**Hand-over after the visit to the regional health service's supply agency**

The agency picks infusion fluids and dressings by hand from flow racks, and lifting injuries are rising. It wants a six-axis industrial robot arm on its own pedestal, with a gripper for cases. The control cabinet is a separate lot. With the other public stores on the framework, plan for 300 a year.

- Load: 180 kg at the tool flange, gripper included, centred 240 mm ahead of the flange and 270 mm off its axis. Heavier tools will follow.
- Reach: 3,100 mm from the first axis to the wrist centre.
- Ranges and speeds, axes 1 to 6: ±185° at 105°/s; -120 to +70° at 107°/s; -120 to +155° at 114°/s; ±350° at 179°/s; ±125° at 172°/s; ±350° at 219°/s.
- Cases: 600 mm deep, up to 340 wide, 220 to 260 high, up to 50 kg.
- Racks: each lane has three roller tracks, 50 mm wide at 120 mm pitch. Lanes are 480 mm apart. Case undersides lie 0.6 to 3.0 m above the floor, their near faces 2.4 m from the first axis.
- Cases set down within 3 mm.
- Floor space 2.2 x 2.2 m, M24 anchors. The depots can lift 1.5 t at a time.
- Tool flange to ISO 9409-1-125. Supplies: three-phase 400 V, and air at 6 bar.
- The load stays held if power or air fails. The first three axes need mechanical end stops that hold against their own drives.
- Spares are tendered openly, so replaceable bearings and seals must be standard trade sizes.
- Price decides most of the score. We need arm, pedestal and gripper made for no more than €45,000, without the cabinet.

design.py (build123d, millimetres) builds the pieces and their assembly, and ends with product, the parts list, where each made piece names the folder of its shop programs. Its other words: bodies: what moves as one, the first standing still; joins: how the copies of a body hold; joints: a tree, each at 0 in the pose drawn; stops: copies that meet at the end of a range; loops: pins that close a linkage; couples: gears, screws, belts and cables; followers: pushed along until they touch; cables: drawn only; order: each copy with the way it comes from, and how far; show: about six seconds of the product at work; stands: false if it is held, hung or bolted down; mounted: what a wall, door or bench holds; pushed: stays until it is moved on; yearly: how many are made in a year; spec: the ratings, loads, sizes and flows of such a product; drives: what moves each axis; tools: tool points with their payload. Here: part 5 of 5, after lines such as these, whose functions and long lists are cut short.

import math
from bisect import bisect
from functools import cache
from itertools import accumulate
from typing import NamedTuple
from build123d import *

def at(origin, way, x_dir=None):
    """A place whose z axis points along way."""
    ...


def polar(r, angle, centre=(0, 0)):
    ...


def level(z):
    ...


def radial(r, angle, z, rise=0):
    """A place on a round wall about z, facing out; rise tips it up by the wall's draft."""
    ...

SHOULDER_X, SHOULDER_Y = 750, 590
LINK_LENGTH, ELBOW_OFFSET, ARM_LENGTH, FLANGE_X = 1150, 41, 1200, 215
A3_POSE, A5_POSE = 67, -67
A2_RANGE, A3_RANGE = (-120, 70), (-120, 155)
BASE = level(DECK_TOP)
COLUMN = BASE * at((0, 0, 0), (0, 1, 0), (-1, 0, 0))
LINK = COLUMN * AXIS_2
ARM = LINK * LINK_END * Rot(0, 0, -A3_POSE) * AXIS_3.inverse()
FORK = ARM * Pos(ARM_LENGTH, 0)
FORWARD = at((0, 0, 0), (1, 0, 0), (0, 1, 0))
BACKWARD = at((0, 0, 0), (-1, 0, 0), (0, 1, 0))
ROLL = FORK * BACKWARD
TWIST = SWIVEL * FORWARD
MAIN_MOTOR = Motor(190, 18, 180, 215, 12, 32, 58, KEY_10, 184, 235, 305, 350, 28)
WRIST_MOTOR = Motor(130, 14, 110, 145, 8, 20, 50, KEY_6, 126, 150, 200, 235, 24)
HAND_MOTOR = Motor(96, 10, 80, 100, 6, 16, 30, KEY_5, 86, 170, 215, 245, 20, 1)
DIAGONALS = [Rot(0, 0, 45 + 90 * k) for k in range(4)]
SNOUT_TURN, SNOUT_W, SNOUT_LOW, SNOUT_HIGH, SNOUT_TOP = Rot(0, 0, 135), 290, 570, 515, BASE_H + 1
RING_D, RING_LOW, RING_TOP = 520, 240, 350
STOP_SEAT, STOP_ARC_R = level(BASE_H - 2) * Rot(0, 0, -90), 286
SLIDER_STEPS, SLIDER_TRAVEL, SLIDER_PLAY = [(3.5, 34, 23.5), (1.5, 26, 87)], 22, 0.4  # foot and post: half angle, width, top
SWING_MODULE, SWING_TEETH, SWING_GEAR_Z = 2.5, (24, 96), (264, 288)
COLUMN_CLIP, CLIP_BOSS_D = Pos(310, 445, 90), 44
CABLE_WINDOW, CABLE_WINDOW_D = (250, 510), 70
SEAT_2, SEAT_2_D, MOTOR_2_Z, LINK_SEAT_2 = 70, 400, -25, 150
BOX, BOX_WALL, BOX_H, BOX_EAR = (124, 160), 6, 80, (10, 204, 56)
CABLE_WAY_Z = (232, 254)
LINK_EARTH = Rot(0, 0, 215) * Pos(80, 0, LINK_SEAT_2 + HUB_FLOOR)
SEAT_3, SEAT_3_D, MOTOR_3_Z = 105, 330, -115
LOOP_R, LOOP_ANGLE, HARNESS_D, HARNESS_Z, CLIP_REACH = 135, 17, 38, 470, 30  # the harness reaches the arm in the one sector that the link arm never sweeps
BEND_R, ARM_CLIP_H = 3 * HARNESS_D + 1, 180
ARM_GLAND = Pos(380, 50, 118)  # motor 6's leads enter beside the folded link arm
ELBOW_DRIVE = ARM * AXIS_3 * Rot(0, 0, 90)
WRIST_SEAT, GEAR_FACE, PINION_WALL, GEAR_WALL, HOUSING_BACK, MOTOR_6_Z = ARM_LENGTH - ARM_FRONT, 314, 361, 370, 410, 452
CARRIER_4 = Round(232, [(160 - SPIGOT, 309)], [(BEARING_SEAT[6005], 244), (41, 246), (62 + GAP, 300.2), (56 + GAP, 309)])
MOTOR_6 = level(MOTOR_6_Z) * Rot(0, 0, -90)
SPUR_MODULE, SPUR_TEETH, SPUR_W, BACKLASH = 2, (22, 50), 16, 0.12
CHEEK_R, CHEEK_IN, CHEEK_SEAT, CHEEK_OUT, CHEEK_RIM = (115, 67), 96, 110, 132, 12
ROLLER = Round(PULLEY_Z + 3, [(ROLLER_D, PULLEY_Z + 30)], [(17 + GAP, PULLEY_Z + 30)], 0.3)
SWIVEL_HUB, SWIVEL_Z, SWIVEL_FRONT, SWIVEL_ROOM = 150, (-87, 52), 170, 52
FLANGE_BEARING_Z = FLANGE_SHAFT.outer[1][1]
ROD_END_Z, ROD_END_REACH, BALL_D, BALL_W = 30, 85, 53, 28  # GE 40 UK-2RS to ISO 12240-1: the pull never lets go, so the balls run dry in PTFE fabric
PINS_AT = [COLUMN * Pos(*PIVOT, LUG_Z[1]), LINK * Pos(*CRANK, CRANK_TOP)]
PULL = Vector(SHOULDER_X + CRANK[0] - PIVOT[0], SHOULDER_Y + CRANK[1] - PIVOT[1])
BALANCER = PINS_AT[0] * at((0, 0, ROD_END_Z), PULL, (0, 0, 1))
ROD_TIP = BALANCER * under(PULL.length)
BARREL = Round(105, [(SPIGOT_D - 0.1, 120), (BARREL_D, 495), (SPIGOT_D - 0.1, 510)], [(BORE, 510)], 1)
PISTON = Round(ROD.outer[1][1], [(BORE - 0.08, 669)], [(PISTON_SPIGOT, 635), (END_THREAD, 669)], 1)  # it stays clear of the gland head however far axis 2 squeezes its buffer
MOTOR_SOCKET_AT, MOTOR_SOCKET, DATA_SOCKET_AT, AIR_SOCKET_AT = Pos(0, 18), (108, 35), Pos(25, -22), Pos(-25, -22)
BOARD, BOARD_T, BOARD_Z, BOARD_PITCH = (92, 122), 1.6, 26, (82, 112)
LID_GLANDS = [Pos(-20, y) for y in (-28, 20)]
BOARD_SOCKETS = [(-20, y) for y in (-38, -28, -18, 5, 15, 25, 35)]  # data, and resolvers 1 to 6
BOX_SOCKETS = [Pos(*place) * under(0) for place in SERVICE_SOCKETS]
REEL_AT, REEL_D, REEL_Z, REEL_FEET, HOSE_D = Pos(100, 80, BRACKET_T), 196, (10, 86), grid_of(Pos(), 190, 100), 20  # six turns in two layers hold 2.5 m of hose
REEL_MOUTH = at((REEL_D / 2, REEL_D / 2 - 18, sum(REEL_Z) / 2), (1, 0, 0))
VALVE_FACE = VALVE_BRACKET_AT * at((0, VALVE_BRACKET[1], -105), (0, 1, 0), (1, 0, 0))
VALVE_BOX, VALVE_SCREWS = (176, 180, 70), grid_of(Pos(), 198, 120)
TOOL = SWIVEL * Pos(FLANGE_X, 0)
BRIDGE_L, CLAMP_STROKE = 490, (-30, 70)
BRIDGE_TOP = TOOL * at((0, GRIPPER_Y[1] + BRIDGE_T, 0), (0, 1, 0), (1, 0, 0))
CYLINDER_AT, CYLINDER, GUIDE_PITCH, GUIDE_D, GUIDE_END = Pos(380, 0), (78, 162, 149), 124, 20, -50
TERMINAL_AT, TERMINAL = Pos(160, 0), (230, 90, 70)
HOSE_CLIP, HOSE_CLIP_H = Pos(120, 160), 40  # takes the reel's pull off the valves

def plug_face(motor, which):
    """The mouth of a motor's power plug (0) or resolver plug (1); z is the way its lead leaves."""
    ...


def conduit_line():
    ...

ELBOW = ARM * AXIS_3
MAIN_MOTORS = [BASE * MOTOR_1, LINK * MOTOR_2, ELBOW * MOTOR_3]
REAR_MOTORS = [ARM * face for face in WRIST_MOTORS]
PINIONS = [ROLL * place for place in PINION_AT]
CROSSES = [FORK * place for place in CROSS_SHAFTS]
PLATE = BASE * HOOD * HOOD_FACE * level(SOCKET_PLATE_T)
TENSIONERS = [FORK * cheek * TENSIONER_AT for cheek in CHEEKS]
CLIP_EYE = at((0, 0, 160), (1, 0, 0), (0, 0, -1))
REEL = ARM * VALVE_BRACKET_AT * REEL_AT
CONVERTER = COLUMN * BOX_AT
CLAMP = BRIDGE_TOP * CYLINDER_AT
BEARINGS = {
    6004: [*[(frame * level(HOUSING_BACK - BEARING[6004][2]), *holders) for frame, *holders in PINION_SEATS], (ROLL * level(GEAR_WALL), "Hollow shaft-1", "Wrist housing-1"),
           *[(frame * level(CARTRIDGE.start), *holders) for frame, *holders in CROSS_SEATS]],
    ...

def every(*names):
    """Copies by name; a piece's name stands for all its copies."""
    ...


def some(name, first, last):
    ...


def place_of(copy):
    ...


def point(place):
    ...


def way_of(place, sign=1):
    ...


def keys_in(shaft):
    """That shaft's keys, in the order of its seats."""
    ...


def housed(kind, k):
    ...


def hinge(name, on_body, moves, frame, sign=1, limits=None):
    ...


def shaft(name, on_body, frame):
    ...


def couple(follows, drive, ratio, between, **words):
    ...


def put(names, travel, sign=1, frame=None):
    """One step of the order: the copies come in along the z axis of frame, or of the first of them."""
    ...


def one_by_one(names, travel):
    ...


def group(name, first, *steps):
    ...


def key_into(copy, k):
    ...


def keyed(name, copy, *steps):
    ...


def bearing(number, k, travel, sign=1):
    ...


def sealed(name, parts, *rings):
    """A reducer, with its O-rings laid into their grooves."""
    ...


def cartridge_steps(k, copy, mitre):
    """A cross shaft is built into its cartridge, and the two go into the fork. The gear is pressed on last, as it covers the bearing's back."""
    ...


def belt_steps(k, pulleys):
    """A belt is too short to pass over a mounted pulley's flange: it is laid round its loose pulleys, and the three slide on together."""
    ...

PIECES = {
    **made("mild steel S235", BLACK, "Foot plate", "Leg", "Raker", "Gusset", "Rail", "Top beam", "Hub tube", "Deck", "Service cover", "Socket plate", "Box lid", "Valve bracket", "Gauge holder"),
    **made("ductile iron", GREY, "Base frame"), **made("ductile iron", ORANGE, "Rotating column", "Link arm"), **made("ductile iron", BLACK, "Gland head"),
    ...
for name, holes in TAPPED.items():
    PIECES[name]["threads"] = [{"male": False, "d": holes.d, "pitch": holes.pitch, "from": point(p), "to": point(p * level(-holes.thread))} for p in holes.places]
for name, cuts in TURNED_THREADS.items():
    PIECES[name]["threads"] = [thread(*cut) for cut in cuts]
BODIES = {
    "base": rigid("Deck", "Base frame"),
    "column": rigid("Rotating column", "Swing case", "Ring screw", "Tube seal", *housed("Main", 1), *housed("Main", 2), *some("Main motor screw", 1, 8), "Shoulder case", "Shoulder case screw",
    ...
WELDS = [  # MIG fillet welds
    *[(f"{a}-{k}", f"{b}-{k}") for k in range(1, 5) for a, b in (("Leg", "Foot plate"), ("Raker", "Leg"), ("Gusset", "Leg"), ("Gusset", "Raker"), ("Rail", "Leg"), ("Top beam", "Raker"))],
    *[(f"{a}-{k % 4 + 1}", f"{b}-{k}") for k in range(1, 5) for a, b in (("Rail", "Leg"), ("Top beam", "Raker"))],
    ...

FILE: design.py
# Gears, joints, the sleeve and the coupling are pressed only to centre them: keys carry their torque.
# The m6 dowels and the shaft seals are drawn at their nominal size, without their oversize
# Oil plugs, the wrist housing, the fork, the cartridges and the covers and lids go on with a liquid sealant, which is not drawn
PRESSED = [
    *[(pin, "Deck-1") for pin in every("Base pin", "Sword pin")], ("Stop buffer-1", "Stop slider-1"), ("Cable tube-1", "Base frame-1"), ("Tube seal-1", "Rotating column-1"), ("Elbow seal-1", "Arm-1"),
    ("Balancer pin-1", "Rotating column-1"), ("Balancer pin-2", "Link arm-1"), ("Rod bush-1", "Gland head-1"), ("Elbow sleeve-1", "Elbow shaft-1"),
    *zip(every("Universal joint"), ("Front stub-1", "Rear stub-1", "Front stub-2", "Rear stub-2")), ("Roll wheel-1", "Roll input-1"), ("Bend wheel-1", "Hollow shaft-1"), ("Needle bearing-1", "Hollow shaft-1"),
    *zip(every("Large mitre gear", "Small mitre gear"), every("Hollow shaft", "Bend cross shaft", "Inner shaft", "Twist cross shaft", "Flange shaft")),
    *[(seal, "Wrist housing-1") for seal in every("Pinion seal", "Inner shaft seal")], *zip(every("Cross shaft seal"), every("Cartridge")), ("Swivel seal-1", "Swivel housing-1"),
    ("Coupling-1", "Inner shaft-1"), *[(grommet, "Link arm-1") for grommet in every("Grommet")],
    ("Centring disc-1", "Back plate-1"), ("Tool pin-1", "Back plate-1"),
    *[(f"{side} ring {number}-{k + 1}", holder) for number, seats in BEARINGS.items() for k, (_, *holders) in enumerate(seats) for side, holder in zip(("Inner", "Outer"), holders)
      if (side, number) != ("Outer", 6210)],
]

UPWARD = Pos()
ORDER = [
    {"put": every("Foot plate")}, put("Leg", 100), put("Rail", 600, frame=UPWARD), put("Raker", 100, frame=UPWARD), *[put(copy, 100, -1, turn * FORWARD) for copy, turn in zip(every("Gusset"), DIAGONALS)],
    put("Hub tube", 250), put("Top beam", 150, frame=UPWARD), put("Deck", 50), put(["Base pin", "Sword pin"], 40),
    group("base", "Base frame", put("Cable tube", 150), put("Drain hose", 120)),
    sealed("Swing", ("case", "carrier", "centre gear"), put("Swing O-ring", 60), put("Tube O-ring", 30, -1), put("Drain O-ring", 10, -1)),
    group("turret", "Rotating column", put("Balancer pin-1", 80), *one_by_one(some("Oil plug", 1, 4), 20), put("Tube seal", 90, -1),
          put("@swing reducer", 80, -1, BASE), put("Ring screw", 130), put("@base", 250, -1, BASE), put("Swing carrier screw", 150)),
    put("@turret", 60, frame=BASE), *[put(some(name, k, k + 1), 80) for k in (1, 3, 5, 7) for name in ("Base washer", "Base bolt")],
    put("Stop slider", 30), put("Stop guide", 88), put("Stop screw", 80), put("Stop buffer", 42), put("Gauge cartridge-1", 30),
    put("Earth screw-1", 30), put("Service cover", 30), put("Service screw", 30), put("Connector hood", 140), put("Hood screw", 140), put("Socket plate", 30), put("Plate screw", 30),
    put(["Motor socket", "Round socket-1", "Air coupling"], 40), put("Socket screw", 40),
    group("pinion", "Swing pinion", bearing(6210, 1, 170)),
    group("motor 1", [*housed("Main", 1), "Main rotor-1"], put("Motor O-ring-1", 70, -1), put("@pinion", 70, -1, BASE), put("Pinion screw-1", 190)), put("@motor 1", 330, frame=BASE), put(some("Main motor screw", 1, 4), 60),
    sealed("Shoulder", ("case", "carrier"), put("Shoulder O-ring", 60, -1)), put("@shoulder reducer", 170, frame=LINK), put("Shoulder case screw", 100),
    group("link arm", "Link arm", put("Balancer pin-2", 80), *one_by_one(some("Buffer", 1, 2), 30), put("Earth screw-2", 150),
          *[{"put": [copy], "path": [way_of(place_of(copy), way), way_of(LINK, 130)]} for copy, way in zip(every("Grommet"), (-50, 50))]),
    put("@link arm", 80, frame=LINK), put("Shoulder carrier screw", 200), put("Gauge cartridge-2", 30),
    group("motor 2", [*housed("Main", 2), "Main rotor-2"], put("Motor O-ring-2", 70, -1), put("Shoulder input gear", 70), put("Pinion screw-2", 100)), put("@motor 2", 450, -1, LINK), put(some("Main motor screw", 5, 8), 380),
    # The wrist, on a bench.
    keyed("flange shaft", "Flange shaft-1", put("Small mitre gear-4", 30, -1), bearing(6204, 1, 110), key_into("Flange shaft-1", 1)),
    sealed("Twist", ("case", "carrier", "input gear"), put("Twist O-ring", 60, -1)),
    group("swivel", "Swivel housing", bearing(6010, 1, 40), put("Swivel seal", 20, -1), put("@flange shaft", 170, frame=TWIST), put("Circlip", 120), put("@twist reducer", 70, frame=TWIST), put("Twist case screw", 40),
          put("Tool flange", 20), put("Flange screw", 50), put("Gauge holder", 20), put("Holder screw", 30), *one_by_one(["Gauge cartridge-6", *some("Oil plug", 11, 12)], 30)),
    keyed("hollow shaft", "Hollow shaft-1", put("Needle bearing", 20, -1), put("Large mitre gear-1", 30, -1), bearing(6005, 1, 160)),
    keyed("inner shaft", "Inner shaft-1", put("Small mitre gear-1", 30, -1)),
    # Each pinion is pressed into its front bearing against a sleeve; its seal and its rear bearing follow from behind.
    group("gear case", "Wrist housing", put("Inner shaft seal", 90, -1), bearing(6004, 3, 80, -1), *[bearing(6204, k, 80, -1) for k in (2, 3)], put(["Roll pinion", "Bend pinion"], 140, -1),
          put("Pinion seal", 80), *[bearing(6004, k, 60) for k in (1, 2)], key_into("Roll pinion-1", 0), key_into("Bend pinion-1", 0)),
    *[group(f"shaft {k + 3}", f"Connecting shaft-{k}", put(f"Front stub-{k}", 40, -1), put(f"Rear stub-{k}", 40), key_into(f"Front stub-{k}", 0), key_into(f"Rear stub-{k}", 0),
            put(f"Universal joint-{2 * k - 1}", 50, -1), put(f"Universal joint-{2 * k}", 50)) for k in (1, 2)],
    # Wheel 4 is pressed on first, while a sleeve still reaches the reducer's input through the carrier's open bore.
    group("wrist", ["Roll case", "Roll carrier", "Roll input"], put("Roll wheel", 100), put("@hollow shaft", 170, -1, ROLL), put("@inner shaft", 230, -1, ROLL), put("Fork", 80, -1, ROLL), put("Fork screw", 130),
          key_into("Hollow shaft-1", 1), put("Bend wheel", 80), put("@gear case", 120, frame=ROLL), put("Housing screw", 130),
          {"put": ["Key 4-1"], "path": [way_of(ROLL * FORWARD, 6), way_of(ROLL, 70)]}, put("Coupling", 70),
          put([*housed("Hand", 1), "Hand rotor"], 50), put("Hand motor screw", 280), put("Set screw-4", 60),
          put("@swivel", 200, frame=TWIST), put(["Bend case", "Bend carrier", "Bend input"], 90), put("Bend case screw", 60), put("Swivel screw", 120),
          *cartridge_steps(1, "Bend cross shaft-1", "Large mitre gear-2"), *cartridge_steps(2, "Twist cross shaft-1", "Small mitre gear-2"), *cartridge_steps(3, "Twist cross shaft-2", "Small mitre gear-3"),
          *belt_steps(1, ["Pulley-1", "Pulley-4"]), *belt_steps(2, ["Pulley-2", "Pulley-3"]), *one_by_one(["Pulley washer", "Pulley screw"], 40),
          *[put([f"Tensioner hub-{k}", f"Tensioner roller-{k}"], 50) for k in (1, 2)], *one_by_one("Tensioner screw", 60), *one_by_one("Belt cover", 30), put(some("Cover screw", 1, 7), 40), put(some("Cover screw", 8, 14), 40),
          *one_by_one([*some("Gauge cartridge", 4, 5), *some("Oil plug", 9, 10)], 22), *[put(f"@shaft {k}", 50, frame=ROLL) for k in (4, 5)], *one_by_one(some("Set screw", 1, 2), 15)),
    # The arm, with its drives.
    keyed("elbow shaft", "Elbow shaft-1", put("Elbow sleeve", 60, -1)),
    sealed("Elbow", ("case", "carrier"), put("Elbow O-ring", 60, -1)),
    group("arm", "Arm", put("@wrist", 1100, -1, ROLL), put(some("Wrist screw", 1, 6), 50), put(some("Wrist screw", 7, 12), 50),
          *[put([*housed("Wrist", k), f"Wrist rotor-{k}"], 60) for k in (1, 2)], put("Wrist motor screw", 280),
          put("@elbow shaft", 260, -1, ELBOW), put([*housed("Main", 3), "Main rotor-3"], 80), put(some("Main motor screw", 9, 12), 380), put("Set screw-3", 140),
          put("Elbow seal", 90), {"put": keys_in("Elbow shaft-1")[1:], "path": [way_of(ELBOW_DRIVE * FORWARD, 15), way_of(ELBOW, 80)]}, put("Elbow input gear", 70), put("Elbow gear screw", 60),
          put("@elbow reducer", 100, frame=ELBOW), put("Elbow case screw", 110),
          *one_by_one([*some("Buffer", 3, 4), *some("Oil plug", 5, 8), "Blind plug", "Cable gland-3", "Arm clip"], 30)),
    put("@arm", 80, -1, ELBOW), put("Elbow carrier screw", 180), put("Gauge cartridge-3", 30),
    put("Valve bracket", 250), put("Bracket screw", 30), put("Valve box", 30), put("Valve screw", 80), put("Hose reel", 30), put("Reel screw", 100),
    # The counterbalance.
    group("gland", "Gland head", put("Rod bush", 80, -1), put("Rod seal", 30), put("Wiper", 20),
          *one_by_one(["Accumulator seal", "Accumulator", "Port seal", "Pressure gauge", "Bursting disc", "Filling valve"], 30)),
    group("piston", "Piston rod", put("Piston O-ring", 50), put("Piston", 60), put("Set screw-5", 30), put("Piston seal", 40)),
    group("balancer", "Barrel", put("Barrel seal-1", 20, -1), put("Barrel seal-2", 20), put("Barrel cap", 50, -1), put("Breather", 20), put("@piston", 260, frame=BALANCER), put("@gland", 780, frame=BALANCER),
          *[put([f"Rod end-{k}", f"Rod end ball-{k}"], 50, -1) for k in (1, 2)]),
    put("@balancer", 90, frame=COLUMN), put("Pin cap", 20), put("Pin screw", 40),
    # The converter box and the conduit.
    group("lid", "Box lid", put(some("Cable gland", 1, 2), 20), put("Gland nut", 20, -1)),
    group("converter", "Converter box", put(some("Round socket", 2, 3), 20), put("Conduit clamp", 20), put("Converter board", 70), put("Board screw", 70), put("@lid", 20, frame=CONVERTER), put("Lid screw", 20)),
    put("@converter", 60, frame=COLUMN * BACKWARD), put("Box screw", 140), {"put": every("Conduit"), "in_place": "threaded"}, put("Column clip", 40),
    # The gripper.
    group("gripper", "Back plate", put("Side plate-1", 20, -1), put("Side plate-2", 20), put("Tine plate", 20, -1), put("Bridge", 20), put(["Centring disc", "Tool pin"], 30, -1),
          put(["Clamp cylinder", "Clamp rods"], 70), put("Cylinder screw", 150), put("Clamp pad", 300, frame=TWIST), put("Pad washer", 30), put("Pad screw", 80), put("Valve terminal", 20), put("Terminal screw", 90), put("Hose clip", 20)),
    put("@gripper", 30, frame=TWIST), put("Tool screw", 50),
]


def via(on_body, frame, *points):
    """Points of a cable's way on that body: (place, heading), both in frame."""
    return [(on_body, (frame * Pos(*p)).position, Plane(frame * at(p, heading)).z_dir) for p, heading in points]


def into(on_body, mouth):
    return via(on_body, mouth, ((0, 0, 0), (0, 0, -1)))


def beside(route, r, angle):
    """One lead of a bundle: the same way, r off its middle."""
    last, out = route[0][2], []
    side = Plane((0, 0, 0), z_dir=last).from_local_coords(polar(r, angle))
    for on_body, p, heading in route:
        side -= (last + heading) * (side.dot(heading) / (1 + last.dot(heading)))
        out.append((on_body, p + side, last := heading))
    return out


def quarter(corner, coming, going, r=BEND_R):
    """A quarter turn of the harness round that corner."""
    corner, a, b = Vector(corner), Vector(coming), Vector(going)
    return [(tuple(corner + off * r), heading) for off, heading in ((-a, a), ((b - a) * (1 - math.sqrt(0.5)), a + b), (b, b))]


def backward(route):
    return [(on_body, p, -heading) for on_body, p, heading in route[::-1]]


def cable(d, *routes, finish="black rubber"):
    return {"d": d, "finish": finish, "through": [[on_body, [round(v, 1) for v in p], [round(v, 3) for v in heading]] for route in routes for on_body, p, heading in route]}


def from_board(socket, gland, angle):
    """From a socket on the converter board out through a gland in the lid."""
    passage = via("column", CONVERTER * LID_GLANDS[gland], ((0, 0, BOX_H - 5), (0, 0, 1)), ((0, 0, BOX_H + 28), (0, 0, 1)))
    return via("column", CONVERTER, ((*BOARD_SOCKETS[socket], BOARD_Z + BOARD_T), (0, 0, 1))) + beside(passage, 5, angle)


RISER = via("base", BASE * SNOUT_TURN, ((400, 0, 130), (0, 0, -1)), ((305, 0, 38), (-1, 0, 0)), ((90, 0, 38), (-1, 0, 0)), ((0, 0, 128), (0, 0, 1))) + via("column", BASE, ((0, 0, 350), (0, 0, 1)))
ARCH = via("column", COLUMN, *[(tuple(conduit_line() @ (k / 10)), conduit_line() % (k / 10)) for k in range(11)])
# The harness hugs the column, inboard of the counterbalance, passes under its rod, and enters the link arm along axis 2.
TO_SHOULDER, ELBOW_LOOP_Z = Vector(polar(1, 50)), CABLE_WAY_Z[1] + BEND_R + LOOP_R
HARNESS = (via("column", COLUMN, ((-345, 470, 285), (1, -0.45, 0)), ((-120, 398, 278), (1, 0, 0)), ((60, 398, 265), (1, 0, -0.2)))
           + via("column", COLUMN * COLUMN_CLIP * CLIP_EYE, ((0, 0, 0), (0, 0, 1)))
           + via("column", COLUMN, ((465, 425, 360), (1, 0, 1.3)), *quarter((SHOULDER_X, SHOULDER_Y, HARNESS_Z), TO_SHOULDER, (0, 0, -1)))
           + via("link arm", LINK, *quarter((0, 0, CABLE_WAY_Z[0]), (0, 0, -1), (1, 0, 0)), ((250, 0, CABLE_WAY_Z[0]), (1, 0, 0)), *quarter((LINK_LENGTH, 0, CABLE_WAY_Z[1]), (1, 0, 0), (0, 0, 1)))
           + via("arm", ELBOW * Rot(0, 0, LOOP_ANGLE), quarter((0, 0, ELBOW_LOOP_Z), (0, 0, 1), (1, 0, 0), LOOP_R)[1],
                 *quarter((2 * LOOP_R, 0, ELBOW_LOOP_Z), (1, 0, 0), (0, 0, -1), LOOP_R), ((2 * LOOP_R, 0, 310), (0, 0, -1))))
TO_MOTOR_2 = via("column", COLUMN, ((400, 570, -130), (1, 0.1, -0.2)),)
FAR_WINDOW = via("column", COLUMN, ((*CABLE_WINDOW, 90), (0, 0, -1)), ((*CABLE_WINDOW, 30), (0, 0, -1)))
ROUND_TOWER = via("column", COLUMN, ((-250, 365, 255), (1, 0, 0.4)), ((60, 362, 282), (1, 0, 0)), ((200, 385, 190), (0.6, 0.5, -1)))

OVER_ARM = via("arm", ARM, ((270, 215, 110), (0, 0.7, -1)), ((220, 265, -20), (-1, 0, -0.8)))
ARM_ENTRY = via("arm", ARM * ARM_GLAND, ((0, 0, 26), (0, 0, -1)), ((0, 0, -10), (0, 0, -1)))
# For motors 3 to 6: the way from the harness's end, and the motor with its place.
BRANCHES = [
    (OVER_ARM + via("arm", ARM, ((50, 235, -210), (-0.5, -0.4, -1)),), MAIN_MOTOR, MAIN_MOTORS[2]),
    (OVER_ARM + via("arm", ARM, ((0, 258, -100), (-1, -0.1, 0)), ((-170, 150, -120), (-1, -1, 0))), WRIST_MOTOR, REAR_MOTORS[0]),
    (via("arm", ARM, ((330, 50, 135), (0.4, -1, -0.2)), ((335, -70, 122), (0, -1, -0.5)), ((250, -180, 20), (-0.8, -0.3, -0.8)), ((60, -200, -20), (-1, 0, 0)), ((-150, -195, 0), (-1, 0.1, 0))), WRIST_MOTOR, REAR_MOTORS[1]),
    (ARM_ENTRY, HAND_MOTOR, ROLL * MOTOR_6),
]
POWER_D, SIGNAL_D, AIR_D = (13, 13, 13, 10, 10, 9), 6, 10

# Rails, all from the cabinet, which holds the amplifiers, the brake outputs and the two-channel stop circuit that cuts them:
#   3 x 400 V from one amplifier a motor, by three 40 A contacts of the motor socket and one shielded power lead each, with its earth core:
#     motors 1 to 3, 13 A (40 A peak), 4 x 2.5 mm2; motors 4 and 5, 7 A (20 A), and motor 6, 5 A (14 A), 4 x 1.5 mm2.
#   24 V for the brakes, up to 3 A each for motors 1 to 3 and 1 A for the others, by two 10 A contacts and two more cores in each power lead.
#   24 V, 0.3 A and the RS-485 pair for the converter board, by the round socket and the data lead to J1.
#   Each resolver and motor thermistor has its own lead to one of the board's sockets J2 to J7; the box's two sockets, for the zeroing probe and for service, are wired to J8 and J9.
#   Earth: the base has its screw for the cabinet's lead, the link arm a lead of its own from the motor socket; column and arm are earthed by their motors' cores.
#   Air at 6 bar with 24 V, 1 A for the valves, by the air coupling and a hybrid hose to the valve box, the hose reel, the valve terminal and the cylinder.
CABLES = [
    cable(POWER_D[0], via("base", PLATE * MOTOR_SOCKET_AT, ((-22, 8, -16), (0, 0, -1)),), beside(RISER, 19, 0), via("column", COLUMN, ((120, 440, -60), (1, 0.3, 0)),),
          backward(beside(FAR_WINDOW, 12, 0)), via("column", COLUMN, ((170, 570, 160), (-0.6, 1, 0)),), into("column", MAIN_MOTORS[0] * plug_face(MAIN_MOTOR, 0))),
    cable(POWER_D[1], via("base", PLATE * MOTOR_SOCKET_AT, ((-22, -8, -16), (0, 0, -1)),), beside(RISER, 19, 45), via("column", COLUMN, ((120, 430, -90), (1, 0.4, -0.3)),),
          beside(TO_MOTOR_2, 8, 0), into("column", MAIN_MOTORS[1] * plug_face(MAIN_MOTOR, 0))),
    *[cable(POWER_D[k + 2], via("base", PLATE * MOTOR_SOCKET_AT, ((22 * (k // 2), 8 - 16 * (k % 2), -16), (0, 0, -1)),), beside(RISER, 19, 90 + 45 * k), beside(ARCH + HARNESS, 12, 90 * k),
            beside(way, 5 if way is ARM_ENTRY else 10, 90 * k), into("arm", place * plug_face(motor, 0))) for k, (way, motor, place) in enumerate(BRANCHES)],
    cable(SIGNAL_D, from_board(1, 0, 0), beside(ROUND_TOWER, 4, 0), via("column", COLUMN, ((170, 520, 190), (-0.3, 1, 0)),), into("column", MAIN_MOTORS[0] * plug_face(MAIN_MOTOR, 1))),
    cable(SIGNAL_D, from_board(2, 0, 120), beside(ROUND_TOWER, 4, 180), beside(FAR_WINDOW, 12, 180), beside(TO_MOTOR_2, 8, 180), into("column", MAIN_MOTORS[1] * plug_face(MAIN_MOTOR, 1))),
    *[cable(SIGNAL_D, from_board(k + 3, 1, 90 * k), beside(ARCH + HARNESS, 14, 90 * k + 45)[len(ARCH):], beside(way, 5 if way is ARM_ENTRY else 10, 90 * k + 180), into("arm", place * plug_face(motor, 1)))
      for k, (way, motor, place) in enumerate(BRANCHES)],
    cable(SIGNAL_D, into("base", PLATE * DATA_SOCKET_AT * level(-10)), beside(RISER, 19, 270), beside(ARCH, 24, 45), via("column", COLUMN, ((-400, 450, 235), (1, -1, 0)),), backward(from_board(0, 0, 240))),
    cable(AIR_D, into("base", PLATE * AIR_SOCKET_AT * level(-10)), RISER, ARCH, HARNESS, via("arm", ARM, ((285, 200, 80), (0, 0.3, -1)), ((285, 200, -90), (0, 0, -1))),
          into("arm", ARM * VALVE_FACE * at((-25, -VALVE_BOX[1] / 2, 22), (0, -1, 0)))),
    cable(4, via("base", PLATE * MOTOR_SOCKET_AT, ((33, 0, -16), (0, 0, -1)),), beside(RISER, 19, 315), beside(ARCH + HARNESS, 16.5, 245)[:len(ARCH) + 9],
          via("link arm", LINK * LINK_EARTH, ((-6.5, 0, 3), (1, 0, 0)),), finish="green plastic"),
    *[cable(4, *[into("column", CONVERTER * socket * level(-z)) for z in (10, BOARD_Z)]) for socket in BOX_SOCKETS],
    cable(HARNESS_D, HARNESS),  # the sleeve round the harness
    cable(AIR_D, backward(into("arm", ARM * VALVE_FACE * at((60, -VALVE_BOX[1] / 2, 22), (0, -1, 0)))), via("arm", REEL, ((-30, 126, REEL_Z[1] - 16), (0, -0.2, 1))), into("arm", REEL * radial(22, 100, REEL_Z[1] + 10))),
    cable(HOSE_D, via("arm", REEL * REEL_MOUTH, *[((0, 0, z), (0, 0, 1)) for z in (-30, 10)]), via("arm", ARM, ((660, 222, -165), (1, 0, -0.3)), ((940, 140, -225), (1, -0.3, -0.1))),
          via("flange", TOOL, ((-90, 110, -255), (1, 0, -0.1)), ((50, 180, -280), (1, 0.55, 0.1))), into("flange", BRIDGE_TOP * HOSE_CLIP * at((0, 14, HOSE_CLIP_H), (0, 1, 0))),
          into("flange", BRIDGE_TOP * TERMINAL_AT * at((-40, TERMINAL[1] / 2, 26), (0, 1, 0)))),
    *[cable(6, via("flange", BRIDGE_TOP, ((TERMINAL_AT.position.X + TERMINAL[0] / 2, y, 30), (1, 0, 0)), ((CYLINDER_AT.position.X - CYLINDER[0] / 2, y, z), (1, 0, 0))), finish="blue plastic") for y, z in ((-20, 25), (20, 70))],
]

product = {
    "name": "Shelf-mounted six-axis robot on a pedestal",
    "yearly": 300,
    "pieces": PIECES,
    "bodies": BODIES,
    "joins": [[*pair, "weld"] for pair in WELDS] + [[*pair, "press"] for pair in PRESSED] + [["Conduit-1", "Conduit clamp-1", "clamp"]],
    "joints": [
        hinge("A1", "base", "column", BASE * level(RING_LOW), -1, [-185, 185]),
        hinge("A2", "column", "link arm", LINK * level(SEAT_2), -1, list(A2_RANGE)),
        hinge("A3", "link arm", "arm", ELBOW * level(SEAT_3), -1, [end - A3_POSE for end in A3_RANGE]),
        hinge("A4", "arm", "fork", ROLL * level(WRIST_SEAT), 1, [-350, 350]),
        hinge("A5", "fork", "swivel", FORK, -1, [-125 - A5_POSE, 125 - A5_POSE]),  # the wrist's own range; this gripper meets the arm at about 110 degrees, or 117 on the side of its cut corner
        hinge("A6", "swivel", "flange", TWIST * level(SWIVEL_FRONT), -1, [-350, 350]),
        {**hinge("clamp", "flange", "clamp", CLAMP, -1, list(CLAMP_STROKE)), "type": "slide"},
        shaft("centre gear", "column", BASE * level(RING_LOW)), shaft("motor 1", "column", MAIN_MOTORS[0]), shaft("motor 2", "column", MAIN_MOTORS[1]), shaft("motor 3", "arm", MAIN_MOTORS[2]),
        shaft("input 4", "arm", ROLL * level(WRIST_SEAT)), shaft("motor 4", "arm", PINIONS[0] * level(GEAR_WALL)),
        shaft("input 5", "fork", FORK * level(CHEEK_SEAT)), shaft("cross shaft 5", "fork", CROSSES[0] * level(CHEEK_SEAT)),
        shaft("hollow shaft", "fork", ROLL * level(CARRIER_4.start)), shaft("motor 5", "arm", PINIONS[1] * level(GEAR_WALL)),
        shaft("input 6", "swivel", TWIST * level(FLANGE_BEARING_Z)), shaft("idler 6", "swivel", CROSSES[2] * level(CHEEK_SEAT)),
        shaft("cross shaft 6", "fork", CROSSES[1] * level(CHEEK_SEAT)), shaft("motor 6", "fork", ROLL * MOTOR_6),
        *[shaft(f"roller {k + 5}", "fork", place * level(ROLLER.start)) for k, place in enumerate(TENSIONERS)],
        hinge("trailing stop", "base", "trailing stop", BASE * STOP_SEAT, -1, [-SLIDER_TRAVEL, SLIDER_TRAVEL]),
        shaft("balancer", "column", PINS_AT[0] * level(ROD_END_Z)),
        {**hinge("balancer rod", "balancer", "balancer rod", BALANCER * level(BARREL.end), 1, [BARREL.start + PISTON.end - PULL.length, BARREL.end + PISTON.start - PULL.length]), "type": "slide"},
    ],
    "loops": [{"between": ["balancer rod", "link arm"], "at": point(ROD_TIP), "axis": way_of(LINK)}],
    "followers": [{"joint": "trailing stop", "between": ["Stop buffer-1", "Rotating column-1"], "pushed": True}],
    "stops": [{"joint": "trailing stop", "at": way * SLIDER_TRAVEL, "between": ["Stop slider-1", "Stop guide-1"]} for way in (-1, 1)],
    "couples": [
        couple("centre gear", "A1", -64.25, ["Swing centre gear-1", "Swing case-1"], unit=True),
        couple("motor 1", "centre gear", -SWING_TEETH[1] / SWING_TEETH[0], ["Swing pinion-1", "Swing centre gear-1"]),
        couple("motor 2", "A2", 267, ["Shoulder input gear-1", "Shoulder carrier-1"], unit=True),
        couple("motor 3", "A3", -252, ["Elbow input gear-1", "Elbow carrier-1"], unit=True),
        couple("input 4", "A4", -65, ["Roll input-1", "Roll carrier-1"], unit=True),
        couple("motor 4", "input 4", -SPUR_TEETH[1] / SPUR_TEETH[0], ["Roll pinion-1", "Roll wheel-1"]),
        couple("input 5", "A5", 75, ["Bend input-1", "Bend carrier-1"], unit=True),
        couple("cross shaft 5", "input 5", None, ["Pulley-1", "Pulley-4"], belt="Belt-1"),
        couple("hollow shaft", "cross shaft 5", -1, ["Large mitre gear-1", "Large mitre gear-2"]),
        couple("motor 5", "hollow shaft", -SPUR_TEETH[1] / SPUR_TEETH[0], ["Bend pinion-1", "Bend wheel-1"]),  # it follows axis 4 at the same ratio too
        couple("input 6", "A6", 119, ["Twist input gear-1", "Twist carrier-1"], unit=True),
        couple("idler 6", "input 6", -1, ["Small mitre gear-3", "Small mitre gear-4"]),
        couple("cross shaft 6", "idler 6", None, ["Pulley-2", "Pulley-3"], belt="Belt-2"),
        couple("motor 6", "cross shaft 6", -1, ["Small mitre gear-1", "Small mitre gear-2"]),
    ],
    # Rated torque: the lesser of the reducer's rating and motor torque x ratio x 0.85 (0.8 in the wrist).
    "drives": [
        {"joint": "A1", "by": ["Main stator-1", "Main rotor-1"], "rated": 4900, "peak": 12000, "speed": 105, "brake": True},
        {"joint": "A2", "by": ["Main stator-2", "Main rotor-2"], "rated": 6300, "peak": 16000, "speed": 107, "brake": True},
        {"joint": "A3", "by": ["Main stator-3", "Main rotor-3"], "rated": 4900, "peak": 12000, "speed": 114, "brake": True},
        {"joint": "A4", "by": ["Wrist stator-1", "Wrist rotor-1"], "rated": 1290, "peak": 3200, "speed": 179, "brake": True},
        {"joint": "A5", "by": ["Wrist stator-2", "Wrist rotor-2"], "rated": 1100, "peak": 2700, "speed": 172, "brake": True, "with": "A4"},
        {"joint": "A6", "by": ["Hand stator-1", "Hand rotor-1"], "rated": 570, "peak": 1500, "speed": 219, "brake": True, "with": "A4"},  # and with A5
        {"joint": "clamp", "by": ["Clamp cylinder-1", "Clamp rods-1"], "rated": 1870, "peak": 1870, "speed": 200},
    ],
    "tools": [{"on": "Tool flange-1", "at": point(TWIST * Pos(-270, 0, FLANGE_X + 240)), "payload_kg": 180}],  # the rated load centre; the 180 kg include the gripper
    "cables": CABLES,
    "order": ORDER,
    "show": [
        {"move": {"clamp": 70}, "seconds": 0.4},
        {"move": {"A2": -45, "A3": 45, "A5": 0}, "seconds": 1},
        {"move": {"A1": 90, "A2": -95, "A3": 40, "A4": 30, "A5": 30, "A6": -25}, "seconds": 1.4},
        {"move": {"A1": 170, "A2": -60, "A3": 20, "A4": 0, "A5": 40, "A6": 0}, "seconds": 1.3},
        {"move": {"clamp": -30}, "seconds": 0.6},
        {"move": {"A1": 80, "A2": -90, "A3": 30, "A4": -60, "A5": 90, "A6": 90}, "seconds": 1.3},
        {"move": {"A1": 0, "A2": 0, "A3": 0, "A4": 0, "A5": 0, "A6": 0, "clamp": 0}, "seconds": 1.4},
    ],
    "stands": False,
    "mounted": every("Foot plate"),
    "spec": {"grams": 2_125_000, "volts": 400},  # the robot's 1,185 kg, with the 900 kg of pedestal and 40 kg of gripper that are drawn
}
